Subject: Three-way changeover switch for control panels

Hello,

We build control panels for fans, pumps and heaters. Operators have to choose one of three speeds, heat stages or supplies by hand. We need a rotary changeover switch with two poles: at each setting both feeds go to one of three outputs. There is no off setting. The old output must open before the new one closes, and the handle should not rest between settings. We expect to take 100,000 a year, at a works cost of about 6 euros each.

The circuits are 400 V AC, 12 A, behind a 16 A gG fuse, with a prospective fault current of 10 kA. IEC 60947-3 applies. Insulation between poles and to the panel must bear a 6 kV impulse. A separate main switch isolates the circuit. Each terminal takes two 1.5 mm² wires or one 2.5 mm² wire, and the installer should bring only one feed wire to each pole.

Our panels are 1 to 6 mm thick and already drilled: a 10 mm centre hole, with 3.5 mm holes either on a 36 mm square or as a pair 30 mm apart, level with the centre. Switches stand at 60 mm centres, and no part of a front may leave its own square. The front may project 40 mm. Behind the panel there is 85 mm of depth and 50 x 50 mm for the body, with wiring space above and below. Please keep it under 200 g.

The cabinets are dry and indoors. We need IP40 at the front and finger-safe terminals. The handle should turn with no more than 0.6 N m, last 100,000 operations, and survive 2.5 N m against either end or a 50 N push. Our customers print their own legends, so these must be exchangeable from the front.

Regards,
Purchasing, panel division

## Design

**What the circuit and the hand ask for**

Two poles and three outputs make six contacts. Two close at each setting, and none may be closed midway. At 400 V each contact has to break an arc, and the 10 kA fault, limited by the fuse, tries to throw the closed contacts open. The hand adds 2.5 N m at the ends of travel. The tight sizes are the 85 mm depth and the 50 mm square behind the panel.

**Six contacts in 85 mm**

| Choice | Options | Result |
|---|---|---|
| Contact | Single break | A 3.6 mm gap needs 1.8 mm more cam radius and 1.8 mm more spring room a side: 44 + 2 x 3.6 = 51 mm, over the limit |
| | **Double-break bridge** | Two gaps of 1.8 mm from one 1.8 mm lift; 44 mm wide |
| Stack | One contact a deck | Three more decks of 10 mm: 76 + 30 = 106 mm deep, over the limit |
| | **Two opposite contacts a deck** | Three decks; 76 mm deep |
| Step | 90° | Opposite notches repeat at 180°, so settings 1 and 3 would close together |
| | 30° | The cam flank must rise in about half the angle and becomes steep |
| | **45°** | The flank ends at 38°, before the next setting |
| Shaft | Turned and milled steel | Two squares and a collar to machine, 100,000 times a year |
| | **Zinc die casting** | All faces come from the die; the cost aim decides |

One cam with two opposite notches serves both poles in a deck. Its dogs lead its socket by 45°, so one cam design serves all three decks and plugs together only in time.

**Closing by spring, opening by cam**

The cam has a radius of 8 mm and a notch floor at 5.5 mm. A follower on the full radius holds its bridge 1.8 mm off the fixed contacts. In the notch the contact closes with the follower's nose at 6.2 mm. That leaves 0.7 mm of play for wear, and the spring alone sets the force.

The contact spring has 0.48 mm wire, a mean diameter of 3.92 mm and 4 active coils, which gives about 2.0 N/mm. Pressed from 8.7 to 5.6 mm it gives 6.2 N, or 3.1 N a tip. With all 0.7 mm worn away, 2.4 N remains. The fuse's let-through is estimated to push each tip open with 1.75 N; 0.45 mm wire in 4.5 coils would leave only 1.6 N on a worn-out tip, which may then lift. Held open at 3.8 mm, the spring gives 9.8 N and is still clear of its solid length of about 3.4 mm. Its wire then bears about 890 MPa in shear, or 1050 MPa with the coil's curvature (factor 1.18), over half its tensile strength of about 2000 MPa. That it lasts 100,000 operations isn't shown: its fatigue has to be worked out before release, and the spring changed if it falls short. The cam flank pushes the bridge open positively, so a light weld breaks.

Midway, at 22.5°, the cam radius is a little under 7.3 mm. Both neighbouring contacts then stand open by about 1 mm.

The copper bridge is 4.4 x 0.8 mm at its waist: 12 A / 3.5 mm² = 3.4 A/mm².

**Holding a setting and stopping the hand**

A star wheel with notches 45° apart pushes two opposite 1.5 mm pins outward against springs. Two opposite springs cancel each other's side load on the bearings. Each gives 13 N seated (3.73 N/mm x 3.5 mm) and 21 N on a crest, 2.1 mm further in. The torque near the crest is 2 x 20 N x tan 33.5° x 9.7 mm = 0.26 N m. Midway the six followers press on the cams with about 53 N, and their friction adds 53 N x 0.15 x 8 mm = 0.06 N m. With the detent's own friction I expect about 0.45 N m in all.

Plastic teeth would suffer. A crest of 0.3 mm radius, 4 mm wide, would press on the pin at over 100 MPa. The wheel is therefore hardened sintered steel, with a polyamide hub moulded through it.

The same wheel carries two stop arms. At 2.5 N m each pushes 118 N on a rib of the detent housing, at a radius of about 10.6 mm. Over 8 mm² this is 15 MPa. The stop load stays ahead of the cams. The shaft's 5.8 mm neck sees 16 x 2.5 N m / (π x 5.8³ mm³) = 65 MPa, which zinc carries at a shear strength of about 260 MPa. The rib's bending and the hub's 1.25 mm polyamide wall between shaft and wheel still have to be worked out.

**One switch for panels from 1 to 6 mm**

The fixing plate behind the panel has pilot holes for both drilling patterns. Two 2.9 x 16 mm screws pass through the front frame and the panel. On a 6 mm panel they still enter the plate by 16 - 1 - 6 = 9 mm. On a 1 mm panel their tips come level with the steel stop plate, which has holes for the pair.

The handle slides on the 6 mm square until it meets the frame's collar, so it stands clear of the legend on any panel. An M3 screw from the lever's tip clamps it. The 15.5 mm of square always lies within the socket. One corner of the square is cut, so the handle fits one way.

The frame is 45 mm square because the screw heads on the 36 mm pattern need 6 mm seats inside its rim. The lever reaches 24.5 mm from the axis, inside the 30 mm half-square. The legend snaps under two lips and has a notch to prise it out.

**Wires, fingers and live metal**

The clamp screws face the rear, slanting outward by 30°, and the terminals change sides from deck to deck, so that a screwdriver reaches each one. Guards moulded on the next deck or on the cover reach over the screws. Four links join the lower terminals in threes, so each pole needs one feed wire.

The wheel hub keeps a 2.2 mm web between the shaft's socket and the cam screw's pilot hole. Deck side walls lap into the next piece beside the live springs.

**Materials and processes at 100,000 a year**

| Pieces | Material | Process and what it asks |
|---|---|---|
| Handle | PA6-GF30 | Injection moulding; cored lever, side pin for the screw |
| Pointer | ABS | Injection moulding; snaps in |
| Front frame | PA6 V0 | Injection moulding; windows under the lips |
| Fixing plate, detent housing | PA6-GF30 V0 | Injection moulding; draft, cored bosses |
| Decks, rear cover, cams | PA6 V0 | Injection moulding; 0.5° draft, gates off running faces |
| Wheel hub | PA6 | Moulded through the star wheel |
| Sliders | Acetal | Injection moulding; gated at the free end |
| Followers, end bush | PBT-GF30 V0 | Injection moulding; no parting line across a nose |
| Star wheel | Sintered steel | Pressed on one level, hardened, tumbled |
| Shaft | Zinc | Die casting, parted along the corners of its squares |
| Stop plate | Steel DC01 | Stamped, zinc plated |
| Legend | Aluminium 5052-H32 | Blanked and printed |
| Bridges | Copper ETP | Stamped and embossed |
| Terminals | Brass C260 | Progressive die with tapping; bend radius near strip thickness |
| Detent springs; contact springs | Spring steel; stainless 301 | Coiled, closed ends |
| Label | PET film | Die cut |

Bought parts are the silver-nickel contact rivets, terminal screws with captive clamps, dowel pins, the handle nut and the other screws.

**Building from the detent outward**

1. Rivet the contacts; fit the clamp screws to the terminals.
2. Label the detent housing and screw it to the first deck.
3. Set the sliders, with pins and springs, astride the greased wheel and push all into the housing. Add stop plate and shaft; screw on the fixing plate.
4. From behind, fill each deck with cam, terminals and bridges, then latch on the next.
5. Add end bush, rear cover and centre screw, then the links.
6. At the panel, screw on the frame, snap in the legend and clamp the handle.

**Check against the brief**

| Target | Verdict |
|---|---|
| Two poles, three settings, break before make | Met: both old and new contacts are open by about 1 mm midway |
| No rest between settings | Missed narrowly: friction may balance the handle within an estimated 1.5° of a crest, or 4° when dry, as the contact springs press the followers on the cams; contacts are then open. Question to the buyer: is this acceptable, or is a snap mechanism worth its price and depth? |
| 12 A, 400 V, IEC 60947-3 | To be tested |
| 10 kA behind the fuse | To be tested new and worn, before release; by estimate a worn-out bridge keeps 4.8 N against 2 x 1.75 = 3.5 N |
| 6 kV between poles and to the panel | To be tested |
| Wires; one feed a pole | Outputs met for solid wire: 2.5 mm² is 1.8 mm thick, and the clamp leaves (7.4 - 3) / 2 = 2.2 mm beside the screw and lifts 5.4 - 2.4 - 0.8 = 2.2 mm at its middle, which its arch cuts to about 1.9 mm for a wire beside the screw; stranded wire is to be tried. Feeds missed in part: one wire a pole is enough, but it shares its clamp with a link, so it can be 1.5 mm² and not 2.5 mm². The links must be welded to the lower terminals before these go into their decks, which leaves the clamp to the feed; room for the welds has to be worked out, and they add cost |
| Panel holes, 1 to 6 mm thickness | Met |
| 60 mm centres | Met: frame 45 mm, lever reach 24.5 mm |
| 40 mm projection | Met: 35.2 mm over the pointer |
| 85 mm depth; 50 x 50 mm | Met: 76.2 mm over the screw head; 44.4 x 45 mm over the screw hoods and guards |
| Under 200 g | Met: about 150 g, as most of the body is plastic |
| IP40, finger-safe terminals | To be tested |
| 0.6 N m to turn | To be tested; about 0.45 N m expected |
| 100,000 operations | To be tested, after the sum for the contact springs' fatigue |
| 2.5 N m at the ends, 50 N push | To be tested, after the sums for rib and hub |
| Legend exchangeable from the front | Met, once the handle is off |
| 6 euros | Not costed: parts and assembly time have to be priced before release; latched decks, one cam design and the cast shaft serve it |

These weak spots remain:

- **Short circuit:** repulsion at the fuse's let-through is estimated at 1.75 N a tip. A new contact has 3.1 N and a worn-out one 2.4 N, but this margin rests on an estimate until the test at 10 kA. If tips lift or weld there, the contact springs must be stronger.
- **Open gaps:** they are sized for a 4 kV impulse, not 6 kV. The switch relies on the separate isolator.
- **Breaking speed:** contacts open at the speed of the hand, in closed chambers without an arc chute. If the 12 A test fails, they need one, or the switch a snap mechanism.
- **Wiring order:** the first deck has to be wired before the third, whose wires cross its screws' line.

The model that follows doesn't have these yet:

- **Welded links:** hold up release, as they change the terminals and go in with them in step 4, no longer in step 5.
- **Snap mechanism:** release waits for the buyer's answer, and for the mechanism if it is wanted.

design.py (build123d, millimetres) builds the pieces and their assembly, and ends with product, the parts list, where each made piece names the folder of its shop programs. Its other words: bodies: what moves as one, the first standing still; joins: how the copies of a body hold; joints: a tree, each at 0 in the pose drawn; holds_by: the pair that keeps a setting, or hand, or load; flexible: thin and springy; stops: copies that meet at the end of a range; followers: pushed along until they touch; springs: their two ends; order: each copy with the way it comes from, and how far; show: about six seconds of the product at work; stands: false if it is held, hung or bolted down; mounted: what a wall, door or bench holds; yearly: how many are made in a year; spec: the ratings, loads, sizes and flows of such a product; tools: tool points with their payload; harnesses: wires and cables with their ends, holds and runs, cut to length. Part 1 of 2:

FILE: design.py
"""Rotary cam changeover switch: two poles, positions 1-2-3, 12 A, screwed to a panel.

Pieces on the axis are built with Z along the shaft, toward the operator, and Y up.
Each deck holds one contact of each pole; its right cell stands half a pitch ahead of its left.
"""
from math import cos, radians, sin, sqrt, tan

from build123d import *


DRAFT, WALL, CORNER = 0.5, 1.2, 0.5
FIT, PLAY, RUN, SNAP_PLAY = 0.05, 0.2, 0.3, 0.15  # at spigots, in seats, in running fits, behind barbs
SIDES = (-1, 1)
INDEX, DECKS = 45, 3  # degrees between positions; one deck closes at each
TRAVEL = INDEX * (DECKS - 1)
SQUARE, SOCKET, KEY_CORNER = 6, 6.1, 1.5  # the 6 mm square drive; one corner is cut, so that it fits one way only
TAPPING_D, PILOT, CLEAR, HEAD_ROOM = 2.9, 2.3, 3.2, 6  # ST2.9 screws and their holes

# Handle and pointer, from the back of the hub
HUB_D, HUB_H, LEVER_BACK, HANDLE_OUT, HUB_BLEND = 21, 7.5, 7.2, 5.5, 0.8
LEVER_L, LEVER_W, LEVER_TAPER = 35, 9, 2.5
LEVER_TIP = HUB_D / 2 - LEVER_L
AXIS_HEIGHT = -LEVER_TIP
CROWN = [(HUB_D / 2 + 1, 28.8), (2, 29.5), (LEVER_TIP - 1, 24)]  # (y, z) along the lever's front
GRIP_SCREW_Z, GRIP_SCREW_L, NUT_Y, NUT_AF, NUT_T = 13, 10, -7, 5.5, 2.4
POINTER_W, POINTER_T, POINTER_PROUD, POINTER_BACK, POINTER_END = 3.4, 1.4, 0.2, 11, -2.5
POINTER_FRONT = CROWN[1][1] + POINTER_PROUD
TONGUE_W, TONGUE_T, TONGUE_Y, BARB, BARB_L = 2.6, 1.2, 6.6, 0.4, 1.5
HUB_WALL, BARB_ROOM = 1.8, (-2.8, 2.8, 4.3, 7.8)

# Frame and legend, from the panel
FRAME, FRAME_R, FRAME_H, FRAME_FLOOR, FRAME_HOLE = 45, 3.8, 4.5, 1, 10
LEGEND, LEGEND_R, LEGEND_T, LEGEND_Z = 42.4, 2.5, 0.3, 3.6
LEGEND_HOLE, LEGEND_NOTCH_W, LEGEND_NOTCH_R = 18, 7, 10.6
TAB_W, TAB_L, LIP_Z, LIP_SPAN, LIP_RAMP, BLADE_W = 6, 0.35, 4, 14, 0.3, 5

# Fixing plate; its panel face has four holes on a 36 mm square and two 30 mm apart
CORNER_PITCH, PAIR_PITCH = 36, 30
CORNERS = [(x * CORNER_PITCH / 2, y * CORNER_PITCH / 2) for x, y in ((-1, 1), (1, -1), (1, 1), (-1, -1))]
PAIR = [(-PAIR_PITCH / 2, 0), (PAIR_PITCH / 2, 0)]
FLANGE, FLANGE_R, FLANGE_T, FACE_RECESS = 44, 4, 3, 0.8
NECK_D, NECK_BORE, NECK_L, BOSS_D = 40, 37.3, 15, 6.2
FIXING_Y, FIXING_SINK, FIXING_BOSS, FIXING_L, PANEL_SCREW_L = 15.5, 2.6, 8, 22, 16
FIXINGS = [(0, FIXING_Y), (0, -FIXING_Y)]
TIE_X, TIE_Y, TIE_D, TIE_L, HOOD_D, HOOD_BORE = 18.7, 6.5, 2.2, 16, 7, 4.6
TIES = [(-TIE_X, TIE_Y), (TIE_X, -TIE_Y)]
POST_D, POST_L = 4.5, 6  # the tie screws end in these posts, well ahead of the arc chambers

# Shaft and its end stop
SHAFT_OUT, SHAFT_FLATS = 28, 15.5
SOCKET_L = SHAFT_OUT - HANDLE_OUT
COLLAR_D, COLLAR_T, SHAFT_TAIL, SHAFT_ROOT, JOURNAL = 13, 2.5, 7.5, 6.4, 9
STOP_PLATE_D, STOP_T = 37, 1
STOP_Y = NECK_L - STOP_T

# Detent
HOUSING_D, HOUSING_L, HOUSING_WALL, HOUSING_FLANGE, HOUSING_DRAFT, RIB_D = 38, 16, 1.6, 1, 0.7, 6.2
LABEL_R, LABEL_W, LABEL_T, LABEL_FROM, LABEL_ARC = HOUSING_D / 2 - 0.04, 14, 0.1, 0, 132  # the film is a plain cylinder, without the housing's draft
CREST_R, FLANK_R, RAMP, WHEEL_W, WHEEL_BORE, WHEEL_ROOM = 0.3, 10, 33, 4, 8.6, 9.5
ARM_W, ARM_R, ARM_AT = 3, 11.8, 90 + TRAVEL / 2  # the wheel's two stop arms
WHEEL_HUB, HUB_FRONT, HUB_REAR = 13.6, 11, 12  # the hub and its two journals
ROLLER_D, ROLLER_L, ROLLER_X = 1.5, 8, 7.8
SLIDER_W, SLIDER_L, SLIDER_WEB, SLIDER_NOSE, SLIDER_FORK = 8.6, 6.4, 1.8, 0.5, 4.8
DETENT_DEPTH = SLIDER_W + RUN
DETENT_SEAT = HOUSING_D / 2 - HOUSING_WALL
DETENT_SPRING = dict(wire=0.75, outer=6.7, active_coils=4, free_length=11.3, fitted_length=DETENT_SEAT - ROLLER_X - SLIDER_WEB)

# Contact block; a deck's Z counts from the rear face of its left cell
BLOCK_W, BLOCK_H, BLOCK_WALL, PITCH, FIRST_DECK, COVER_T = 44, 39, 1.6, 10, 17.5, 4.5
STEP, STEP_LEAN, CELL = PITCH / 2, 0.1, PITCH - WALL
SEAMS = [NECK_L + HOUSING_L + FIRST_DECK + k * PITCH for k in range(DECKS)]
REAR, COVER_BEVELS = SEAMS[-1] + COVER_T, [(4, 11), (15, BLOCK_H / 2)]
CHANNEL_X, LATCH_X, LATCH_Y, LATCH_W, LATCH_L, LATCH_T = 20.5, 21, 2.5, 12.2, 7, 1
EYE_W, EYE_FROM, EYE_TO, CATCH, CATCH_LEAN = 7.6, 1.5, 5, 0.5, 10
LAP_X, LAP, LAST_LAP, LEDGE_X = 19.55, 1.8, 3.6, 18.4  # side walls lap into the next piece: over 6.3 mm of creepage from the springs
GUARD_W, GUARD_TOP, GUARD_L, GUARD_ROOT, GUARD_NOTCH, BARRIER_TOP = 10.4, 22.5, 5, 2.5, 3.2, 21

# Cams and contacts; X from the axis outward, with the contact closed
CAM_R, LIFT, WEAR, DWELL, FLANK, MID_FLANK_R, CAM_BORE = 8, 1.8, 0.7, 10, 38, 7.3, 3.8
DOG_R, DOG_HUB, DOG_L, DOG_ARC, DOG_AT = 5.7, 6.2, 3.5, 70, 90 - INDEX / 2
BORE_R = CAM_R + 0.4
CAM_Z = (CELL + STEP) / 2
CAM_YS = [seam - CAM_Z for seam in SEAMS]
CENTRE_D, CENTRE_L = 3.5, 45  # the screw through the cams
BUSH_D, BUSH_HEAD, BUSH_JOURNAL, END_FLOAT = 11, 4.7, 5.6, 0.3
BUSH_L = CAM_Z - PITCH / 2 + COVER_T + END_FLOAT
STRIP, BEND_R, LEG_X, LEG_FOOT = 1.2, 1, 11, 2.9
SILL_FROM, SILL_TO, SILL_H = 5.6, 8, 1.3  # a sill in the leg's notch takes a pull on the wire
TIP_D, TIP_SHANK, TAIL_D, TAIL_H, TIP_Y = 4, 2, 2.8, 0.3, 6.2
BRIDGE_L, BRIDGE_W, BRIDGE_T, WAIST, PIP_D, PIP_H = 17, 5.8, 0.8, 4.4, 1.8, 0.6
FIXED_TIP, MOVING_TIP = dict(height=0.7, dome=0, grip=STRIP), dict(height=0.8, dome=0.2, grip=BRIDGE_T)
FOLLOWER_T, NOSE_W, NOSE_L = 3, 3.6, 2.8
CHAMBER_X, CHAMBER_Y, GUIDE_X, GUIDE_Y, SPRING_SEAT = 3, 10, 12.4, 3.8, 19.5
BRIDGE_X = LEG_X + STRIP / 2 + FIXED_TIP["height"] + MOVING_TIP["height"]
OVERTRAVEL = 0.5
CLOSED_SPRING = dict(wire=0.48, outer=4.4, active_coils=4, free_length=8.7, fitted_length=SPRING_SEAT - BRIDGE_X - BRIDGE_T)
OPEN_SPRING = dict(CLOSED_SPRING, fitted_length=CLOSED_SPRING["fitted_length"] - LIFT)

# Terminals for 2 x 1.5 or 1 x 2.5 mm2; the M3 screws slant, and change sides from deck to deck
STAGGER, SLANT, PAD_Y, PAD_Z = 5, 30, 15.5, 4.9
STAGGERS = [(-1) ** k for k in range(DECKS)]
PAD_H, BEND_W, SCREW_D, THREAD_COLLAR, SCREW_ROOM, HEAD_STOP = 6.6, 4.5, 3, 1.2, 2.4, 5.4
WINDOW_W, POCKET_Y, DRIVER_D = 8, 11.5, 5.2
CLAMP_W, CLAMP_H, CLAMP_T, CLAMP_ARCH, CLAMP_SCREW_L = 7.4, PAD_H, 0.8, 12, 5
CLAMP_HOLE, SCREW_NECK, SCREW_NECK_L = 2.6, 2.4, 1.1  # the thread is rolled with the clamp on, and lifts it
LINK_L, CORE_D = 33, 1.4
# The rear links are formed round the screwdriver's way to the first deck: aside, along the wire, along the screw
LINK_BENDS = [(3.6, 8, 1), (4.8, 12.5, 0.5), (3, 16.5, -2), (-0.5, 18, -4.5), (-4.5, 17, -7), (-7, 13, -8)]


def polar(radius, angle):
    return radius * cos(radians(angle)), radius * sin(radians(angle))


def span(x0, x1, y0, y1, mode=Mode.ADD):
    """A rectangle between limits, in the sketch at hand."""
    with Locations(((x0 + x1) / 2, (y0 + y1) / 2)):
        Rectangle(abs(x1 - x0), abs(y1 - y0), mode=mode)


def circles(places, diameter, mode=Mode.ADD):
    with Locations(*places):
        Circle(diameter / 2, mode=mode)


def outline(*points):
    Polygon(*points, align=None)


def keyed_square(size, corner=0):
    """The drive's section, with its lower left corner cut."""
    with BuildSketch() as square:
        Rectangle(size, size)
        key, *others = square.vertices().sort_by(Axis((0, 0, 0), (1, 1, 0)))
        chamfer(key, KEY_CORNER)
        if corner:
            fillet([square.vertices().sort_by_distance(v)[0] for v in others], corner)
    return square.sketch


def lever_side(grow, corner):
    """The lever seen from the side, grown on its top and front."""
    (top, top_z), middle, (tip, tip_z) = [(y, z + grow) for y, z in CROWN]
    with BuildSketch() as side:
        with BuildLine():
            ThreePointArc((top, top_z), middle, (tip, tip_z))
            Polyline((tip, tip_z), (tip, 0), (top, 0), (top, top_z))
        make_face()
        with Locations(Location((HUB_D / 2 + grow, LEVER_BACK), LEVER_TAPER)):
            Rectangle(HUB_D, 2 * LEVER_L, align=(Align.MIN, Align.CENTER), mode=Mode.SUBTRACT)
        fillet(side.vertices().sort_by(Axis.Y)[-1], corner)
    return side.sketch


def pointer_strip():
    with BuildPart() as strip:
        with BuildSketch(Plane.XY.offset(POINTER_FRONT + 1)):
            with Locations((0, POINTER_END + HUB_D / 2)):
                SlotOverall(HUB_D, POINTER_W, rotation=90)
        extrude(amount=POINTER_BACK - POINTER_FRONT - 1, taper=DRAFT)
        with BuildSketch(Plane.YZ):
            add(lever_side(POINTER_PROUD, 1))
            add(lever_side(POINTER_PROUD - POINTER_T, 0.4), mode=Mode.SUBTRACT)
        extrude(amount=POINTER_W, both=True, mode=Mode.INTERSECT)
    return strip.part


def make_pointer():
    root, back, catch, end = POINTER_FRONT - POINTER_T / 2, TONGUE_Y - TONGUE_T, SOCKET_L - SNAP_PLAY, SOCKET_L - BARB_L
    with BuildPart() as pointer:
        add(pointer_strip())
        with BuildSketch(Plane.YZ):  # this tongue snaps into the handle
            outline((back, root), (back, end), (TONGUE_Y - PLAY, end), (TONGUE_Y + BARB, catch - BARB), (TONGUE_Y + BARB, catch),
                    (TONGUE_Y, catch), (TONGUE_Y, root))
        extrude(amount=TONGUE_W / 2, both=True)
    return pointer.part


def make_handle():
    mouth = Plane.XZ.offset(-LEVER_TIP)
    with BuildPart() as handle:
        with BuildSketch(Plane.XY.offset(LEVER_BACK)):  # the lever's round ends
            Circle(-LEVER_TIP)
            span(-LEVER_W, LEVER_W, -LEVER_L, 0, Mode.INTERSECT)
            Circle(HUB_D / 2 - 0.05)
        extrude(amount=SOCKET_L + 2, taper=LEVER_TAPER)
        with BuildSketch(Plane.XY.offset(LEVER_BACK)):  # its flanks
            Rectangle(LEVER_W, 2 * LEVER_L)
        extrude(amount=LEVER_L, taper=2 * DRAFT, mode=Mode.INTERSECT)
        with BuildSketch(Plane.YZ):  # its crown
            with BuildLine():
                ThreePointArc(*CROWN)
                Polyline(CROWN[2], (CROWN[2][0], LEVER_L), (CROWN[0][0], LEVER_L), CROWN[0])
            make_face()
        extrude(amount=LEVER_W, both=True, mode=Mode.SUBTRACT)
        fillet(handle.edges().filter_by_position(Axis.Z, HUB_H, LEVER_L), 0.5)
        with BuildSketch(Plane.XZ):  # hub
            outline((0, 0), (HUB_D / 2 - 0.2, 0), (HUB_D / 2, LEVER_BACK), (HUB_D / 2 - 0.3, HUB_H), (0, HUB_H))
        revolve(axis=Axis.Z)
        with BuildPart():  # blend between hub and lever
            with BuildSketch(Plane.XY.offset(HUB_H)):
                Circle(HUB_D / 2 - 0.4)
                Rectangle(LEVER_W + 1.5 * HUB_BLEND, HUB_D, mode=Mode.INTERSECT)
            extrude(amount=0.75 * HUB_BLEND, taper=LEVER_TAPER)
            with Locations(*[(side * (LEVER_W / 2 + HUB_BLEND - FIT), 0, HUB_H + HUB_BLEND - FIT) for side in SIDES]):
                Cylinder(HUB_BLEND, HUB_D, rotation=(90, 0, 0), mode=Mode.SUBTRACT)
        with BuildSketch():  # coring in its cheeks
            Circle(HUB_D / 2 - HUB_WALL)
            Rectangle(LEVER_W, HUB_D, mode=Mode.SUBTRACT)
        extrude(amount=HUB_H - HUB_WALL, taper=2 * DRAFT, mode=Mode.SUBTRACT)
        with BuildSketch():  # socket for the shaft's 6 mm square, and room for the pointer's barb
            add(keyed_square(SOCKET + 0.35))
            span(*BARB_ROOM)
        extrude(amount=SOCKET_L, taper=DRAFT, mode=Mode.SUBTRACT)
        with BuildSketch(Plane.XY.offset(POINTER_FRONT)):  # slot for its tongue
            span(-(TONGUE_W + 3 * PLAY) / 2, (TONGUE_W + 3 * PLAY) / 2, TONGUE_Y - TONGUE_T - 2 * BARB, TONGUE_Y + 0.1)
        extrude(amount=SOCKET_L - POINTER_FRONT, taper=DRAFT, mode=Mode.SUBTRACT)
        with BuildSketch():  # slot for the grip screw's nut
            span(-NUT_AF / 2 - PLAY, NUT_AF / 2 + PLAY, NUT_Y - 0.11, NUT_Y + NUT_T + PLAY)
        extrude(amount=GRIP_SCREW_Z + 0.6 * NUT_AF, taper=DRAFT, mode=Mode.SUBTRACT)
        with BuildPart(mode=Mode.SUBTRACT):  # coring from behind, up to the crown
            with BuildSketch():
                Circle(SQUARE / 2 - 0.5)
                span(-2.2, 2.2, NUT_Y, NUT_Y + NUT_T)
                span(WALL - LEVER_W / 2, LEVER_W / 2 - WALL, LEVER_TIP + 2.2, -HUB_D / 2 - 0.1)
            extrude(amount=LEVER_L, taper=DRAFT)
            with BuildSketch(Plane.YZ):
                add(lever_side(-POINTER_T - WALL, 0.4))
            extrude(amount=LEVER_W, both=True, mode=Mode.INTERSECT)
        with BuildSketch(mouth):  # the grip screw goes in through the lever's tip
            circles([(0, GRIP_SCREW_Z)], 2 * SCREW_D)
        extrude(amount=-3, mode=Mode.SUBTRACT)
        with BuildSketch(mouth):
            circles([(0, GRIP_SCREW_Z)], CLEAR + 0.4)
        extrude(amount=LEVER_TIP, taper=DRAFT, mode=Mode.SUBTRACT)
        add(pointer_strip(), mode=Mode.SUBTRACT)
    return handle.part


def make_legend():
    with BuildPart() as legend:
        with BuildSketch():
            RectangleRounded(LEGEND, LEGEND, LEGEND_R)
            RectangleRounded(TAB_W, LEGEND + 2 * TAB_L, 0.3)
        extrude(amount=LEGEND_T)
        with BuildSketch() as hole:  # with a notch to prise it out
            Circle(LEGEND_NOTCH_R)
            span(-LEGEND_NOTCH_W / 2, LEGEND_NOTCH_W / 2, -LEGEND, 0, Mode.INTERSECT)
            Circle(LEGEND_HOLE / 2)
            fillet([v for v in hole.vertices() if v.Y < -1], CORNER)
        extrude(amount=LEGEND_T, mode=Mode.SUBTRACT)
    return legend.part


def make_front_frame():
    lip, collar = (LEGEND + PLAY) / 2, LEGEND_HOLE / 2 - PLAY
    with BuildPart() as frame:
        with BuildSketch():
            RectangleRounded(FRAME, FRAME, FRAME_R)
        extrude(amount=FRAME_H, taper=2 * DRAFT)
        fillet(frame.edges().group_by(Axis.Z)[-1], 0.5)
        with BuildSketch(Plane.XY.offset(LEGEND_Z)):
            RectangleRounded(2 * lip, 2 * lip, LEGEND_R)
        extrude(amount=FRAME_H, mode=Mode.SUBTRACT)
        with BuildSketch(Plane.YZ):  # ramps on which the legend's tabs spread the rim
            with Locations((0, FRAME_H)):
                Trapezoid(2 * (lip + LIP_RAMP), FRAME_H - LIP_Z, 55, rotation=180, align=(Align.CENTER, Align.MIN))
        extrude(amount=TAB_W / 2 + CORNER, both=True, mode=Mode.SUBTRACT)
        with BuildSketch(Plane.XY.offset(LEGEND_Z)):  # on any panel the handle is pushed up to this collar, clear of the legend
            Circle(collar)
            Circle(collar - WALL, mode=Mode.SUBTRACT)
            span(-LEGEND_NOTCH_W / 2, LEGEND_NOTCH_W / 2, -LEGEND, 0, Mode.SUBTRACT)
        extrude(amount=HANDLE_OUT - PLAY - LEGEND_Z, taper=2 * DRAFT)
        with BuildSketch(Plane.XY.offset(LEGEND_Z)):  # room for the screw heads, and for a blade under the legend's notch
            RectangleRounded(LEGEND - 2, LEGEND - 2, LEGEND_R)
            circles(CORNERS, HEAD_ROOM)
            Circle(LEGEND_HOLE / 2 + 4, mode=Mode.SUBTRACT)
            circles(PAIR, HEAD_ROOM)
            span(-BLADE_W / 2, BLADE_W / 2, -LEGEND_HOLE, -FRAME_HOLE / 2 - WALL)
        extrude(amount=FRAME_FLOOR - LEGEND_Z, mode=Mode.SUBTRACT)
        with BuildSketch():  # coring behind the middle seat
            Circle(LEGEND_HOLE / 2 + 1.5)
            Circle(FRAME_HOLE / 2 + WALL, mode=Mode.SUBTRACT)
            span(-BLADE_W / 2 - WALL, BLADE_W / 2 + WALL, -LEGEND, 0, Mode.SUBTRACT)
        extrude(amount=LEGEND_Z - WALL, mode=Mode.SUBTRACT)
        with BuildSketch():  # holes, and windows that let the rim spring where its lips catch the legend's tabs
            Circle(FRAME_HOLE / 2)
            circles(CORNERS + PAIR, CLEAR)
            with GridLocations(0, LEGEND - 1, 1, 2):
                Rectangle(LIP_SPAN, 2 * TAB_L + 1.2)
        extrude(amount=LIP_Z, mode=Mode.SUBTRACT)
    return frame.part


def make_fixing_plate():
    """Built from the panel face backward: it is turned about Y to go in."""
    hoods = [(TIE_X, TIE_Y), (-TIE_Y, TIE_X), (-TIE_X, -TIE_Y), (TIE_Y, -TIE_X)]
    back = Plane.XY.offset(FLANGE_T)
    with BuildPart() as plate:
        with BuildSketch(back):
            Circle(NECK_D / 2)
            circles(hoods, HOOD_D)
        extrude(amount=NECK_L - FLANGE_T, taper=2 * DRAFT)
        with BuildSketch(back):  # corner bosses on webs
            circles(CORNERS, BOSS_D)
            with PolarLocations(NECK_D / 2 + 1.5, 4, 45):
                Rectangle(5, 1.6)
        extrude(amount=STOP_Y - FLANGE_T, taper=2 * DRAFT)
        with BuildSketch(Plane.XY.offset(NECK_L)):
            Circle(NECK_BORE / 2)
            circles(hoods, HOOD_BORE)
        extrude(amount=FLANGE_T - NECK_L, taper=2 * DRAFT, mode=Mode.SUBTRACT)
        with BuildSketch(back):  # these bosses clamp the stop plate
            circles(FIXINGS + PAIR, FIXING_BOSS)
        extrude(amount=STOP_Y - FLANGE_T, taper=2 * DRAFT)
        with BuildSketch(back):  # the shaft's bearing
            Circle(JOURNAL / 2 + 1.8)
        extrude(amount=STOP_Y - COLLAR_T - 2 * PLAY - FLANGE_T, taper=DRAFT)
        with BuildSketch():
            RectangleRounded(FLANGE, FLANGE, FLANGE_R)
            circles(hoods, HOOD_D)
        extrude(amount=FLANGE_T)
        with BuildSketch():  # the face bears on its rim and on lands round the holes
            RectangleRounded(FLANGE - 3, FLANGE - 3, FLANGE_R - 1.5)
            Circle(FRAME_HOLE / 2 + WALL, mode=Mode.SUBTRACT)
            circles(CORNERS + PAIR, BOSS_D + 0.6, Mode.SUBTRACT)
        extrude(amount=FACE_RECESS, mode=Mode.SUBTRACT)
        with BuildSketch():
            circles(FIXINGS, HEAD_ROOM - PLAY)
        extrude(amount=FIXING_SINK, mode=Mode.SUBTRACT)
        with BuildSketch(back):
            circles(FIXINGS, CLEAR)
            circles(CORNERS + PAIR, PILOT)
        extrude(amount=NECK_L, both=True, taper=-DRAFT, mode=Mode.SUBTRACT)
        with BuildSketch(Plane.XZ):
            bore = (JOURNAL + RUN) / 2
            outline((0, 0), (bore, 0), (bore, FLANGE_T), (bore + 0.15, NECK_L), (0, NECK_L))
        revolve(axis=Axis.Z, mode=Mode.SUBTRACT)
    return plate.part


def make_shaft():
    """From the stop plate's face. The squares stand on a corner, so that the die parts along them."""
    tip = STOP_Y + SHAFT_OUT
    neck, top = SQUARE / 2 - 0.1, PLAY + COLLAR_T
    with BuildPart() as shaft:
        for start, length in ((PLAY - SHAFT_TAIL, SHAFT_TAIL + 1), (tip - SHAFT_FLATS - 1, SHAFT_FLATS + 1)):
            with BuildSketch(Plane.XY.offset(start)):
                add(keyed_square(SQUARE, 0.4), rotation=-45)
            extrude(amount=length)
        with BuildSketch(Plane.XZ):  # lead-ins, and the run-out into the neck
            outline((0, PLAY - SHAFT_TAIL + 0.1), (neck, PLAY - SHAFT_TAIL + 0.2), (SQUARE, PLAY - SHAFT_TAIL + 1.2), (SQUARE, top), (1, top),
                    (1, tip - SHAFT_FLATS - 2.4), (SQUARE, tip - SHAFT_FLATS + 2.6), (SQUARE, tip - 1.2), (neck, tip - 0.2), (0, tip - 0.1))
        revolve(axis=Axis.Z, mode=Mode.INTERSECT)
        with BuildSketch(Plane.XZ):  # collar, neck and journal
            outline((0, PLAY), (COLLAR_D / 2, PLAY + 0.1), (COLLAR_D / 2, top), (neck, top + 0.2), (SHAFT_ROOT / 2, STOP_Y - FLANGE_T - 0.2),
                    (JOURNAL / 2, STOP_Y - FLANGE_T), (JOURNAL / 2, STOP_Y - 0.2), (SHAFT_ROOT / 2, STOP_Y), (neck, tip - SHAFT_FLATS), (0, tip - SHAFT_FLATS))
        revolve(axis=Axis.Z)
    return shaft.part


def make_stop_plate():
    """Closes the detent and takes the shaft's end thrust. Fixing screws and the tips of panel screws pass through."""
    with BuildPart() as plate:
        with BuildSketch() as blank:
            Circle(STOP_PLATE_D / 2)
            circles(TIES, HOOD_BORE, Mode.SUBTRACT)
            fillet([v for v in blank.vertices() if abs(v.Y) > 1], 0.5)
            Circle((HUB_FRONT + RUN) / 2, mode=Mode.SUBTRACT)
            circles(FIXINGS + PAIR, CLEAR, Mode.SUBTRACT)
        extrude(amount=STOP_T)
    return plate.part


def make_detent_housing():
    guide, stop = SLIDER_W / 2 + PLAY, ARM_W / 2 + DETENT_DEPTH * tan(radians(DRAFT))
    with BuildPart() as housing:
        with BuildSketch():  # this flange closes the first deck
            Rectangle(BLOCK_W - 0.6, BLOCK_H - 0.6)
        extrude(amount=HOUSING_FLANGE)
        chamfer(housing.edges().group_by(Axis.Z)[-1], 0.7)
        with BuildSketch():
            for side in SIDES:
                span(side * CHANNEL_X, side * BLOCK_W, side * LATCH_Y - LATCH_W / 2 - PLAY, side * LATCH_Y + LATCH_W / 2 + PLAY)
        extrude(amount=HOUSING_FLANGE, mode=Mode.SUBTRACT)
        with BuildSketch():
            Circle(HOUSING_D / 2)
        extrude(amount=HOUSING_L, taper=HOUSING_DRAFT)
        with BuildSketch():  # ribs for the tie screws
            circles(TIES, RIB_D)
        extrude(amount=HOUSING_L, taper=2 * DRAFT)
        with BuildSketch(Plane.XY.offset(HOUSING_L)):  # slider guides, spring seats, stop ribs and screw bosses stay
            Circle(DETENT_SEAT)
            Rectangle(HOUSING_D, 2 * (guide + WALL), mode=Mode.SUBTRACT)
            circles(TIES, RIB_D, Mode.SUBTRACT)
            for side, end in zip(SIDES, (ARM_AT - TRAVEL, ARM_AT)):
                with PolarLocations(0, 2, end):
                    span(0, HOUSING_D, side * stop, side * (stop + HOUSING_WALL), Mode.SUBTRACT)
                    span(0, ARM_R, -stop, stop)
            Circle(WHEEL_ROOM)
            Rectangle(2 * DETENT_SEAT + 0.1, 2 * guide)
            for x, y in FIXINGS:
                with Locations((x, y * 1.2)):
                    SlotCenterToCenter(abs(y) * 0.4, BOSS_D, rotation=90, mode=Mode.SUBTRACT)
        extrude(amount=HOUSING_WALL - HOUSING_L, taper=DRAFT, mode=Mode.SUBTRACT)
        with BuildSketch(Plane.XZ):  # ramps that lead the springs onto their seats
            with Locations((0, HOUSING_L)):
                Trapezoid(2 * DETENT_SEAT + WALL, 2, 70, rotation=180, align=(Align.CENTER, Align.MIN))
        extrude(amount=DETENT_SPRING["outer"] / 2, both=True, mode=Mode.SUBTRACT)
        with BuildSketch():  # bearing, rails under the sliders, and sleeves for the first deck's posts
            Circle(HUB_REAR / 2 + HOUSING_WALL)
            circles(TIES, RIB_D - RUN)
            Rectangle(2 * DETENT_SEAT + 1, 2)
        extrude(amount=HOUSING_L - DETENT_DEPTH, taper=DRAFT)
        with BuildSketch():  # spigot
            Circle(BORE_R - 0.25)
        extrude(amount=-1.5)
        with BuildSketch(Plane.XY.offset(HOUSING_L - DETENT_DEPTH)):
            Circle((HUB_REAR + RUN) / 2)
        extrude(amount=-HOUSING_L, taper=DRAFT, mode=Mode.SUBTRACT)
        with BuildSketch():
            circles(TIES, POST_D + 2 * FIT)
        extrude(amount=POST_L, taper=2 * DRAFT, mode=Mode.SUBTRACT)
        with BuildSketch(Plane.XY.offset(HOUSING_L)):
            circles(TIES, TIE_D + 0.6)
        extrude(amount=-HOUSING_L, taper=DRAFT, mode=Mode.SUBTRACT)
        with BuildSketch(Plane.XY.offset(HOUSING_L)):
            circles(FIXINGS, PILOT + 0.1)
        extrude(amount=HOUSING_WALL - HOUSING_L, taper=DRAFT, mode=Mode.SUBTRACT)
    return housing.part


def make_label():
    with BuildPart() as label:
        with BuildSketch(Plane.XZ):
            span(LABEL_R, LABEL_R + LABEL_T, 0, LABEL_W)
        revolve(axis=Axis.Z, revolution_arc=LABEL_ARC)
    return label.part


def on_crest(radius):
    """How far out a circle about the centre of a tooth's flank crosses the middle of the tooth."""
    centre = (Vector(ROLLER_X, 0) - Vector(polar(FLANK_R + ROLLER_D / 2, -RAMP))).rotate(Axis.Z, -INDEX / 2)
    return centre.X + sqrt(radius ** 2 - centre.Y ** 2)


def make_star_wheel():
    """From the detent housing's mouth. Pointed teeth under thin rollers: it can balance only on a crest, with all contacts open."""
    seat = Vector(ROLLER_X, 0) - Vector(polar(ROLLER_D / 2, -RAMP))
    with BuildSketch() as tooth:
        with BuildLine():
            Polyline((0, 0), (ROLLER_X - ROLLER_D / 2 / cos(radians(RAMP)), 0), seat)
            RadiusArc(seat, polar(on_crest(FLANK_R), INDEX / 2), -FLANK_R)
            mirror(about=Plane.XZ.rotated((0, 0, INDEX / 2)))
        make_face()
    with BuildPart() as wheel:
        with BuildSketch(Plane.XY.offset(-DETENT_DEPTH / 2)) as star:
            with PolarLocations(0, 360 // INDEX):
                add(tooth.sketch)
            Rectangle(2 * ARM_R, ARM_W, rotation=ARM_AT)
            fillet([v for v in star.vertices() if abs(Vector(v).length - seat.length) > 0.01], CREST_R)
            RectangleRounded(WHEEL_BORE, WHEEL_BORE, 1.5, mode=Mode.SUBTRACT)
        extrude(amount=WHEEL_W / 2, both=True)
    return wheel.part


def dogs(turn=0, play=0):
    """The coupling's section: two opposite wings on a round spigot."""
    with BuildSketch() as section:
        with PolarLocations(0, 2, DOG_AT + turn):
            outline((-2 * play, 0), polar(2 * DOG_R, -DOG_ARC / 2), polar(2 * DOG_R, DOG_ARC / 2))
        Circle(DOG_R + play, mode=Mode.INTERSECT)
        Circle(DOG_HUB / 2 + play)
        fillet([v for v in section.vertices() if abs(v.Y) > 0.01], 0.3)
    return section.sketch


def make_wheel_hub():
    """Moulded through the star wheel; it insulates the shaft from the cams and their screw."""
    shoulder, thrust = NECK_L - CAM_YS[0] + PITCH / 2, PLAY - DETENT_DEPTH
    with BuildPart() as hub:
        with BuildSketch(Plane.XZ):
            outline((0, STOP_T), (HUB_FRONT / 2, STOP_T), (HUB_FRONT / 2, -PLAY), (WHEEL_HUB / 2 - 0.1, -PLAY), (WHEEL_HUB / 2, -DETENT_DEPTH / 2),
                    (WHEEL_HUB / 2 - 0.1, thrust), (HUB_REAR / 2, thrust), (HUB_REAR / 2 - PLAY, shoulder), (0, shoulder))
        revolve(axis=Axis.Z)
        add(make_star_wheel(), mode=Mode.SUBTRACT)
        with BuildSketch(Plane.XY.offset(shoulder)):
            add(dogs())
        extrude(amount=-DOG_L, taper=2 * DRAFT)
        with BuildSketch(Plane.XY.offset(STOP_T)):
            add(keyed_square(SOCKET))
        extrude(amount=-SHAFT_TAIL - PLAY, mode=Mode.SUBTRACT)
        with BuildSketch(Plane.XY.offset(shoulder)):  # coring between the dogs
            with PolarLocations(DOG_HUB / 2 + 0.9, 2, DOG_AT + 90):
                SlotOverall(3.5, 1.6, rotation=90)
        extrude(amount=PITCH, taper=2 * DRAFT, mode=Mode.SUBTRACT)
        with BuildSketch(Plane.XY.offset(shoulder - DOG_L)):  # pilot for the centre screw
            Circle(0.43 * CENTRE_D)
        extrude(amount=DOG_L - shoulder - DETENT_DEPTH, taper=HOUSING_DRAFT, mode=Mode.SUBTRACT)
    return hub.part


def make_slider():
    """Z runs outward from the roller's axis, which lies along Y. The roller turns, captive and greased, in a fork astride the wheel."""
    eye = ROLLER_D / 2 + FIT
    with BuildPart() as slider:
        with BuildSketch(Plane.XY.offset(SLIDER_L)):
            RectangleRounded(SLIDER_W, SLIDER_W, 0.8)
        extrude(amount=-SLIDER_L - SLIDER_NOSE, taper=DRAFT)
        Box(2 * SLIDER_W, SLIDER_FORK, ROLLER_D + 2 * PLAY, mode=Mode.SUBTRACT)
        with Locations((0, 0, -FIT)):
            Cylinder(eye, 2 * SLIDER_W, rotation=(90, 0, 0), mode=Mode.SUBTRACT)
        with BuildSketch(Plane.XY.offset(SLIDER_WEB)):  # this cup narrows to hold the spring's end coil
            Circle(DETENT_SPRING["outer"] / 2)
        extrude(amount=SLIDER_L, taper=-1.5, mode=Mode.SUBTRACT)
    return slider.part


def make_cam():
    """Two opposite notches close both poles together. Its dogs lead its socket by one position, so the next cam fits only in time."""
    floor = CAM_R - LIFT - WEAR
    with BuildPart() as cam:
        with BuildSketch():
            with BuildLine():
                foot = (floor, floor * tan(radians(DWELL)))
                flank = ThreePointArc(foot, polar(MID_FLANK_R, (DWELL + FLANK) / 2), polar(CAM_R, FLANK))
                mirror(flank, about=Plane.XZ)
                Line(foot, (foot[0], -foot[1]))
                mirror(about=Plane.YZ)
                for start in (FLANK, 180 + FLANK):
                    CenterArc((0, 0), CAM_R, start, 180 - 2 * FLANK)
            make_face()
        extrude(amount=PITCH / 2, taper=DRAFT)
        mirror(about=Plane.XY)
        with BuildSketch(Plane.XY.offset(-PITCH / 2)):
            add(dogs(INDEX))
        extrude(amount=-DOG_L, taper=2 * DRAFT)
        with BuildSketch(Plane.XY.offset(PITCH / 2)):  # socket, and coring in the lobes
            add(dogs(play=FIT))
            circles([polar(side * (CAM_R - 2.7), 180 - INDEX) for side in SIDES], 2.4)
        extrude(amount=-2 * DOG_L, taper=2 * DRAFT, mode=Mode.SUBTRACT)
        Hole(CAM_BORE / 2)
    return cam.part


def make_end_bush():
    with BuildPart() as bush:
        with BuildSketch(Plane.XZ):
            outline((CAM_BORE / 2, 0), (BUSH_D / 2, 0), (BUSH_D / 2 - 0.1, -BUSH_HEAD), (BUSH_JOURNAL / 2, -BUSH_HEAD),
                    (BUSH_JOURNAL / 2, -BUSH_L), (CAM_BORE / 2, -BUSH_L))
        revolve(axis=Axis.Z)
        extrude(dogs(play=FIT), amount=DOG_L + PLAY, dir=(0, 0, -1), taper=DRAFT, mode=Mode.SUBTRACT)
    return bush.part


def ahead(side):
    return STEP if side > 0 else 0


def pad_plane(side, stagger):
    """The wire face of a deck's upper terminal: Z along its screw, Y the way the wire leaves."""
    origin = (side * LEG_X + stagger * STAGGER, PAD_Y, PAD_Z + ahead(side))
    return Plane(origin, x_dir=(-1, 0, 0), z_dir=(0, sin(radians(SLANT)), -cos(radians(SLANT))))


def cell_room(side, stagger):
    """The hollows of one contact: arc chamber, follower guide, spring pocket and two terminal pockets."""
    pad, rear = pad_plane(side, stagger), Plane.XY.offset(ahead(side))
    x, leg = pad.origin.X, side * LEG_X
    slot = STRIP / 2 + CELL * tan(radians(DRAFT))  # it narrows to grip the leg at the floor
    spring, guide = CLOSED_SPRING["outer"] / 2 + PLAY, FOLLOWER_T / 2 + PLAY
    with BuildPart() as room:
        with BuildSketch(rear):  # the wire's window, down to the terminal's seat
            span(x - WINDOW_W / 2, x + WINDOW_W / 2, POCKET_Y, BLOCK_H / 2 + 1)
        extrude(amount=CELL, taper=DRAFT)
        split(bisect_by=pad.offset(-STRIP))
        mirror(about=Plane.XZ)
        with BuildSketch(rear) as plan:
            span(side * CHAMBER_X, side * LAP_X, 0, CHAMBER_Y)
            Circle(BORE_R + WALL, mode=Mode.SUBTRACT)
            fillet(plan.vertices().group_by(Axis.Y)[-1], CORNER)
            span(0, side * GUIDE_X, 0, GUIDE_Y, Mode.SUBTRACT)
            span(side * (SPRING_SEAT - 3), side * BLOCK_W, spring, spring + WALL, Mode.SUBTRACT)
            span(side * (CAM_R - 1), side * GUIDE_X, 0, guide)
            span(leg - slot, leg + slot, LEG_FOOT - 0.1, PAD_Y)
            span(x, leg - stagger * slot, POCKET_Y, PAD_Y + 1.5)
            span(x - SCREW_ROOM, x + SCREW_ROOM, POCKET_Y, BLOCK_H / 2 + 1)
            mirror(about=Plane.XZ)
        extrude(amount=CELL, dir=(0, 0, 1), taper=DRAFT)
        with BuildSketch(rear.offset(CELL)):  # a ledge bears the spring's end, and covers the groove in the front face
            span(side * LEDGE_X, side * BLOCK_W, -CHAMBER_Y - PLAY, CHAMBER_Y + PLAY)
        extrude(amount=spring - CELL / 2, taper=DRAFT, mode=Mode.SUBTRACT)
        with BuildSketch(rear.offset(CELL)):
            for up in SIDES:
                span(leg - STRIP, leg + STRIP, up * SILL_FROM, up * SILL_TO)
        extrude(amount=-SILL_H, taper=DRAFT, mode=Mode.SUBTRACT)
    return room.part


def lap(side, height):
    """The side wall runs on into the next piece and locates it; its bevel leads the contact spring in."""
    with BuildPart() as wall:
        with BuildSketch(Plane.XY.offset(ahead(side))):
            span(side * LAP_X, side * CHANNEL_X, -CHAMBER_Y, CHAMBER_Y)
        extrude(amount=-height, taper=DRAFT)
        chamfer(wall.edges().group_by(Axis.Z)[0].sort_by_distance((0, 0, 0))[0], 0.3)
    return wall.part


def lap_groove(side, height):
    with BuildPart() as groove:
        with BuildSketch(Plane.XY.offset(PITCH + ahead(side))):
            span(side * (LAP_X - 2 * FIT), side * (CHANNEL_X + FIT), -CHAMBER_Y - FIT, CHAMBER_Y + FIT)
        extrude(amount=-height - 2 * FIT, taper=DRAFT)
    return groove.part


def guard(stagger):
    """The finger guard that reaches forward over a terminal screw of the deck in front."""
    top = BLOCK_H / 2
    with BuildPart() as hood:
        with BuildSketch():
            RectangleRounded(GUARD_W, 2 * GUARD_TOP, 0.9)
        extrude(amount=GUARD_L + 1, both=True, taper=DRAFT)
        with BuildSketch():  # a low shoulder on one side
            span(0, -stagger * (GUARD_W / 2 + WALL), 0, BARRIER_TOP - 0.3)
        extrude(amount=GUARD_L + 1, both=True, taper=DRAFT)
        with BuildSketch():
            Rectangle(WINDOW_W, 2 * BARRIER_TOP)
        extrude(amount=GUARD_L + 1, both=True, taper=-DRAFT, mode=Mode.SUBTRACT)
        with BuildSketch(Plane.YZ):
            outline((top - 0.6, -GUARD_ROOT), (GUARD_TOP + 0.1, -0.5), (GUARD_TOP + 0.1, GUARD_L - 0.7), (GUARD_TOP - 0.6, GUARD_L),
                    (top + 0.15, GUARD_L), (top + 0.05, 0), (top - 0.6, 0))
        extrude(amount=GUARD_W, both=True, mode=Mode.INTERSECT)
        with Locations((0, GUARD_TOP + 0.7, GUARD_L)):  # scoop in its lip
            Cylinder(GUARD_NOTCH / 2, 2 * GUARD_L, rotation=(20, 0, 0), mode=Mode.SUBTRACT)
    return hood.part


def slab(rear, front):
    """A slice of the block; rear and front give the Z of its left and right halves."""
    with BuildPart() as block:
        with BuildSketch(Plane.XY.offset(front[1])):
            RectangleRounded(BLOCK_W, BLOCK_H, 0.5)
        extrude(amount=rear[0] - front[1], taper=DRAFT)
        with BuildSketch(Plane.XZ):
            outline((-BLOCK_W, rear[0]), (-STEP_LEAN, rear[0]), (STEP_LEAN, rear[1]), (BLOCK_W, rear[1]),
                    (BLOCK_W, front[1]), (STEP_LEAN, front[1]), (-STEP_LEAN, front[0]), (-BLOCK_W, front[0]))
        extrude(amount=BLOCK_H, both=True, mode=Mode.INTERSECT)
    return block.part


def lid(block, stagger, lap_height=LAP):
    """Adds what closes the deck in front: guards, screwdriver grooves, keys on terminals and springs, grooves for its laps, and two latches."""
    hood = guard(stagger)
    with BuildPart() as part:
        add(block)
        for side in SIDES:
            face = PITCH + ahead(side)
            pad = Plane(Pos(0, 0, PITCH) * pad_plane(side, stagger).location)
            with BuildPart():
                with BuildSketch(Plane.XY.offset(face)):  # this key holds the terminal down on its sill
                    span(side * LEG_X - STRIP / 2, side * LEG_X + STRIP / 2, GUIDE_Y + WALL, POCKET_Y - PLAY)
                extrude(amount=CELL, taper=DRAFT)
                split(bisect_by=pad.offset(FIT - STRIP - BEND_R))
                with Locations((pad.origin.X, 0, face)):
                    add(hood)
                mirror(about=Plane.XZ)
            with BuildPart(mode=Mode.SUBTRACT):
                with BuildSketch(pad):
                    Circle(DRIVER_D / 2)
                extrude(amount=2 * PITCH)
                with BuildSketch(pad):  # the slackened screw stops here, and its clamp on the face beside it, still in the thread
                    Circle(HEAD_ROOM / 2)
                extrude(amount=HEAD_STOP)
                mirror(about=Plane.XZ)
            with BuildSketch(Plane.XY.offset(face)):  # this key shuts the spring's seat
                span(side * LEDGE_X, side * (LAP_X - PLAY), -FOLLOWER_T / 2, FOLLOWER_T / 2)
            extrude(amount=(CELL - CLOSED_SPRING["outer"]) / 2 - PLAY, taper=DRAFT)
            add(lap_groove(side, lap_height), mode=Mode.SUBTRACT)
            with BuildSketch(Plane.YZ.offset(side * LATCH_X)):
                with Locations((side * LATCH_Y, face + LATCH_L / 2 - 1)):
                    RectangleRounded(LATCH_W, LATCH_L + 2, 0.6)
                span(side * LATCH_Y - EYE_W / 2, side * LATCH_Y + EYE_W / 2, face + EYE_FROM, face + EYE_TO, Mode.SUBTRACT)
            extrude(amount=side * LATCH_T)
    return part.part


def coring(side, x0, x1, y0, rear):
    """A pocket from behind that stays under the screwdriver grooves."""
    pad = pad_plane(side, 0)
    under = Plane(pad.origin + Vector(0, 0, PITCH), z_dir=-pad.y_dir).offset(HEAD_ROOM / 2 + WALL)
    with BuildPart() as pocket:
        with BuildSketch(Plane.XY.offset(rear)) as plan:
            span(side * x0, side * x1, y0, BLOCK_H / 2 - BLOCK_WALL)
            fillet(plan.vertices(), CORNER)
        extrude(amount=CELL + ahead(side) - rear, taper=DRAFT)
        with BuildSketch(Plane.XY.offset(PITCH + STEP)):
            Circle(BORE_R + WALL)
        extrude(amount=-PITCH - STEP, taper=2 * DRAFT, mode=Mode.SUBTRACT)
        split(bisect_by=under)
        mirror(about=Plane.XZ)
    return pocket.part


def make_deck(k):
    """Deck k from the front. Its stagger is 1 where the terminals stand to the right of their contacts, -1 to the left."""
    stagger, first = STAGGERS[k], k == 0
    front = (FIRST_DECK, FIRST_DECK) if first else (PITCH, PITCH + STEP)
    with BuildPart() as deck:
        block = slab((0, STEP), front)
        add(block if first else lid(block, -stagger))
        with BuildSketch(Plane.XY.offset(ahead(stagger) + PITCH)):  # barrier between the poles
            span(stagger * PLAY, stagger * (PLAY + WALL), -BARRIER_TOP, BARRIER_TOP)
        extrude(amount=-PITCH, taper=DRAFT)
        with BuildSketch():
            Circle(BORE_R)
        extrude(amount=FIRST_DECK, taper=DRAFT, mode=Mode.SUBTRACT)
        for side in SIDES:
            rear, latch, spare = ahead(side), side * LATCH_Y, LEG_X - side * stagger * (STAGGER + 0.7)
            add(cell_room(side, stagger), mode=Mode.SUBTRACT)
            add(coring(side, spare - WINDOW_W / 2, spare + WINDOW_W / 2, POCKET_Y, rear), mode=Mode.SUBTRACT)
            with BuildSketch(Plane.YZ.offset(side * CHANNEL_X)):  # channel and barb for the next piece's latch
                span(latch - LATCH_W / 2 - PLAY, latch + LATCH_W / 2 + PLAY, rear, FIRST_DECK if first else rear + LATCH_L + PLAY)
            extrude(amount=side * 2, mode=Mode.SUBTRACT)
            with BuildSketch(Plane.XZ.offset(-latch)):  # the catch leans, so that the latch wedges the seam shut
                foot, crest, lean = side * CHANNEL_X, side * (LATCH_X + CATCH), tan(radians(CATCH_LEAN))
                catch = rear + EYE_TO - CATCH * lean
                outline((foot, rear + EYE_FROM + PLAY), (crest, catch - 0.6), (crest, catch), (foot, catch + abs(crest - foot) * lean))
            extrude(amount=EYE_W / 2 - PLAY, both=True)
            add(lap(side, LAP if k < DECKS - 1 else LAST_LAP))
    return deck.part


def make_first_deck():
    """Hollow in front, where the detent housing is screwed on."""
    with BuildPart() as deck:
        add(make_deck(0))
        for side, tie in zip(SIDES, TIES):
            with BuildSketch(Plane.XY.offset(FIRST_DECK)) as plan:
                span(side * WALL / 2, side * (CHANNEL_X - WALL), BLOCK_WALL - BLOCK_H / 2, BLOCK_H / 2 - BLOCK_WALL)
                fillet(plan.vertices(), CORNER)
                Circle(BORE_R + WALL, mode=Mode.SUBTRACT)
                circles([tie], POST_D + PLAY, Mode.SUBTRACT)
            extrude(amount=PITCH + ahead(side) - FIRST_DECK, taper=DRAFT, mode=Mode.SUBTRACT)
        with BuildSketch(Plane.XY.offset(FIRST_DECK)):
            circles(TIES, POST_D)
        extrude(amount=POST_L, taper=2 * DRAFT)
        with BuildSketch(Plane.XY.offset(FIRST_DECK + POST_L)):
            circles(TIES, 0.8 * TIE_D + FIT)
        extrude(amount=HOUSING_L - TIE_L - POST_L - 1, taper=DRAFT, mode=Mode.SUBTRACT)
    return deck.part


def make_rear_cover():
    rear = PITCH - COVER_T
    with BuildPart() as plain:
        add(slab((rear, rear), (PITCH, PITCH + STEP)))
        chamfer(plain.edges().group_by(Axis.Z)[0], 0.4)
        for low, high in COVER_BEVELS:  # the upper left edge falls back on both sides of a lug
            with BuildSketch(Plane.XZ.offset(-low)):
                outline((-BLOCK_W / 2, PITCH), (-BLOCK_W / 2, rear), (-LATCH_X, rear))
            extrude(amount=low - high, mode=Mode.SUBTRACT)
    with BuildPart() as cover:
        add(lid(plain.part, STAGGERS[-1], LAST_LAP))
        for side in SIDES:
            add(coring(side, 1.5, LEDGE_X, -1, rear), mode=Mode.SUBTRACT)
            with BuildSketch(Plane.YZ.offset(side * CHANNEL_X)):  # its latches' eyes are open to the rear
                span(side * LATCH_Y - EYE_W / 2, side * LATCH_Y + EYE_W / 2, rear, PITCH + ahead(side) + EYE_TO)
            extrude(amount=side * 2, mode=Mode.SUBTRACT)
        with BuildSketch(Plane.XZ):  # bearing for the end bush
            bore, floor = (BUSH_JOURNAL + RUN) / 2, rear + BUSH_L - BUSH_HEAD - 2 * END_FLOAT
            outline((0, rear), (bore, rear), (bore, floor), (BORE_R - 0.1, floor), (BORE_R, PITCH + STEP), (0, PITCH + STEP))
        revolve(axis=Axis.Z, mode=Mode.SUBTRACT)
    return cover.part


def terminal_leg():
    """The leg that carries the fixed contact: X along the wire, Y along the screw."""
    with BuildSketch() as leg:
        with Locations(Rot(0, 0, SLANT)):
            span(LEG_FOOT - PAD_Y, PAD_H, PAD_Z - CELL, PITCH)
        span(-PAD_Y, BEND_W - PAD_H / 2, -PAD_Y, -STRIP - BEND_R, Mode.INTERSECT)
        fillet([v for v in leg.vertices() if v.X < 0 or v.Y < -2 * STRIP], 0.5)
        with Locations(Rot(0, 0, SLANT) * Pos(-PAD_Y, PAD_Z - CELL)):  # notch for the deck's sill
            span(SILL_FROM - FIT, SILL_TO + FIT, -1, SILL_H + 0.3, Mode.SUBTRACT)
        fillet(leg.vertices(Select.LAST), 0.3)
        with Locations(Rot(0, 0, SLANT)):
            circles([(TIP_Y - PAD_Y, PAD_Z - CELL / 2)], TIP_SHANK, Mode.SUBTRACT)
    return leg.sketch


def terminal_pad():
    """The pad under the clamp, up to the bend, which is relieved."""
    bend = STAGGER - STRIP / 2 - BEND_R
    with BuildSketch() as pad:
        span(-CLAMP_W / 2, bend - 0.4, -PAD_H / 2, PAD_H / 2)
        fillet(pad.vertices(), 0.5)
        span(0, bend, -PAD_H / 2, BEND_W - PAD_H / 2)
    return pad.sketch


def make_terminal(hand):
    """hand: the side on which the leg lies."""
    bend = STAGGER - STRIP / 2 - BEND_R
    with BuildPart() as terminal:
        extrude(terminal_pad(), amount=-STRIP)
        with BuildSketch(Plane.YZ.offset(bend)):
            span(-PAD_H / 2, BEND_W - PAD_H / 2, -STRIP, 0)
        revolve(axis=Axis((bend, 0, -STRIP - BEND_R), (0, 1, 0)), revolution_arc=90)
        with BuildSketch(Plane.YZ.offset(STAGGER)):
            add(terminal_leg())
        extrude(amount=STRIP / 2, both=True)
        with BuildSketch():  # drawn collar, tapped M3
            Circle((SCREW_D + STRIP) / 2)
        extrude(amount=-STRIP - THREAD_COLLAR)
        Hole(SCREW_D / 2)
        if hand < 0:
            mirror(about=Plane.YZ, mode=Mode.REPLACE)
    return terminal.part


def make_clamp():
    """Arched over the two wires; Z = 0 under the screw's head."""
    with BuildPart() as clamp:
        with BuildSketch(Plane.XZ):
            with Locations((0, -CLAMP_ARCH - CLAMP_T)):
                Circle(CLAMP_ARCH + CLAMP_T)
                Circle(CLAMP_ARCH, mode=Mode.SUBTRACT)
        extrude(amount=CLAMP_H, both=True)
        with BuildSketch():
            RectangleRounded(CLAMP_W, CLAMP_H, 0.5)
            Circle(CLAMP_HOLE / 2, mode=Mode.SUBTRACT)
        extrude(amount=CLAMP_H, both=True, mode=Mode.INTERSECT)
    return clamp.part


def make_bridge():
    with BuildPart() as bridge:
        with BuildSketch():
            RectangleRounded(BRIDGE_W, BRIDGE_L, 1.5)
            with GridLocations(BRIDGE_W + WAIST, 0, 2, 1):  # notches for the follower's fork
                RectangleRounded(BRIDGE_W, FOLLOWER_T + PLAY, 0.2, mode=Mode.SUBTRACT)
            circles([(0, TIP_Y), (0, -TIP_Y)], TIP_SHANK, Mode.SUBTRACT)
        extrude(amount=BRIDGE_T)
        for z, mode in ((BRIDGE_T, Mode.ADD), (0, Mode.SUBTRACT)):  # an embossed pip centres the spring
            with Locations((0, 0, z + PIP_H / 2)):
                Cone(PIP_D / 2 + PIP_H, PIP_D / 2, PIP_H, mode=mode)
    return bridge.part


def make_contact_tip(height, dome, grip):
    """A flat or domed bimetal rivet, as set: 0.4 mm of silver-nickel on copper."""
    with BuildPart() as tip:
        with BuildSketch(Plane.XZ):
            with BuildLine():
                top, rim = (0, height), (TIP_D / 2, height - dome)
                TangentArc(top, rim, tangent=(1, 0)) if dome else Line(top, rim)
                Polyline(rim, (TIP_D / 2, 0), (TIP_SHANK / 2, 0), (TIP_SHANK / 2, -grip), (TAIL_D / 2, -grip),
                         (TAIL_D / 2, -grip - TAIL_H), (0, -grip - TAIL_H), top)
            make_face()
        revolve(axis=Axis.Z)
    return tip.part


def make_follower():
    """X from the switch's axis. Its nose rides on the greased cam; its fork holds the bridge and the spring."""
    shoulder = CAM_R - LIFT + NOSE_L
    with BuildPart() as follower:
        for end in (shoulder, LEDGE_X - LIFT - OVERTRAVEL):
            with BuildSketch(Plane.YZ.offset(BRIDGE_X)):
                Rectangle(FOLLOWER_T, CELL - RUN)
                if end > BRIDGE_X:
                    Rectangle(FOLLOWER_T, WAIST + PLAY, mode=Mode.SUBTRACT)
            extrude(amount=end - BRIDGE_X, taper=DRAFT)
        with BuildSketch():
            with Locations((shoulder, 0)):
                SlotOverall(2 * NOSE_L, FOLLOWER_T - 2 * FIT)
        extrude(amount=NOSE_W / 2, both=True)
    return follower.part


def make_spring(wire, outer, fitted_length, **_):
    with BuildPart() as spring:
        with BuildSketch():
            Circle(outer / 2)
            Circle(outer / 2 - wire, mode=Mode.SUBTRACT)
        extrude(amount=fitted_length)
    return spring.part


def make_roller():
    """A hardened dowel pin, ISO 8734."""
    lead, upright = 0.3, (Align.CENTER, Align.CENTER, Align.MIN)
    with BuildPart() as pin:
        with Locations((0, 0, lead)):
            Cylinder(ROLLER_D / 2, ROLLER_L - lead, align=upright)
        fillet(pin.edges().sort_by(Axis.Z)[-1], 0.08 * ROLLER_D)
        Cone(ROLLER_D / 2 - lead * tan(radians(15)), ROLLER_D / 2, lead, align=upright)
    return pin.part


def make_nut():
    with BuildPart() as nut:
        with BuildSketch():
            RegularPolygon(NUT_AF / 2, 6, major_radius=False)
            Circle(SCREW_D / 2, mode=Mode.SUBTRACT)
        extrude(amount=NUT_T)
    return nut.part


def make_screw(d, length, pointed=True):
    """Pan head with a cross recess: thread-forming, or ISO 7045."""
    head, high = (1.9 * d, 0.83 * d) if pointed else (5.6, 2.4)
    point, end = (0.8 * d, 0.1 * d) if pointed else (0.12 * d, 0.38 * d)
    with BuildPart() as screw:
        with BuildSketch(Plane.XZ):
            with BuildLine():
                TangentArc((head / 2, 0.45 * high), (0.3 * head, high), tangent=(0, 1))
                Polyline((0.3 * head, high), (0, high), (0, -length), (end, -length), (d / 2, point - length), (d / 2, 0), (head / 2, 0), (head / 2, 0.45 * high))
            make_face()
        revolve(axis=Axis.Z)
        for plane in (Plane.XZ, Plane.YZ):
            with BuildSketch(plane):
                outline((-d / 2, high), (0, 0.2 * high), (d / 2, high))
            extrude(amount=d / 8, both=True, mode=Mode.SUBTRACT)
    return screw.part


def make_terminal_screw():
    """Necked under the head, where its clamp is captive."""
    with BuildPart() as screw:
        add(make_screw(SCREW_D, CLAMP_SCREW_L, pointed=False))
        with BuildSketch():
            Circle(SCREW_D)
            Circle(SCREW_NECK / 2, mode=Mode.SUBTRACT)
        extrude(amount=-SCREW_NECK_L, mode=Mode.SUBTRACT)
    return screw.part


def station(y, turn=0):
    """On the axis, y behind the panel."""
    return Location((0, y, AXIS_HEIGHT), (90, 0, turn))


def world(place, *point):
    return list((place * Pos(*point)).position)


def way(place, *direction):
    return list((place * Pos(*direction)).position - place.position)

OUTWARD = Rot(0, 90, 0)  # lays a piece's Z along X
HANDLE_AT = station(-HANDLE_OUT)
DETENTS = [station(NECK_L + DETENT_DEPTH / 2, turn) for turn in (0, 180)]
CELLS = [(k, side) for k in range(DECKS) for side in (1, -1)]  # contacts 1-2, 3-4 ... 11-12
LIFTS = [LIFT if k else 0 for k, _ in CELLS]  # at position 1 only the first deck is closed
CONTACTS = [station(SEAMS[k] - ahead(side) - CELL / 2, 90 - 90 * side) for k, side in CELLS]
BRIDGES = [at * Pos(BRIDGE_X + lift, 0, 0) * OUTWARD for at, lift in zip(CONTACTS, LIFTS)]
# Terminals 1 to 12 with their hands; the odd ones, on top, are the outputs
PADS = [(station(SEAMS[k] - ahead(side) + ahead(side * up), 90 - 90 * up) * pad_plane(side * up, STAGGERS[k] * up).location, STAGGERS[k] * up)
        for k, side in CELLS for up in (1, -1)]

if __name__ == "__main__":
    cam, slider, roller, follower, bridge, clamp = make_cam(), make_slider(), make_roller(), make_follower(), make_bridge(), make_clamp()
    fixed_tip, moving_tip = make_contact_tip(**FIXED_TIP), make_contact_tip(**MOVING_TIP)
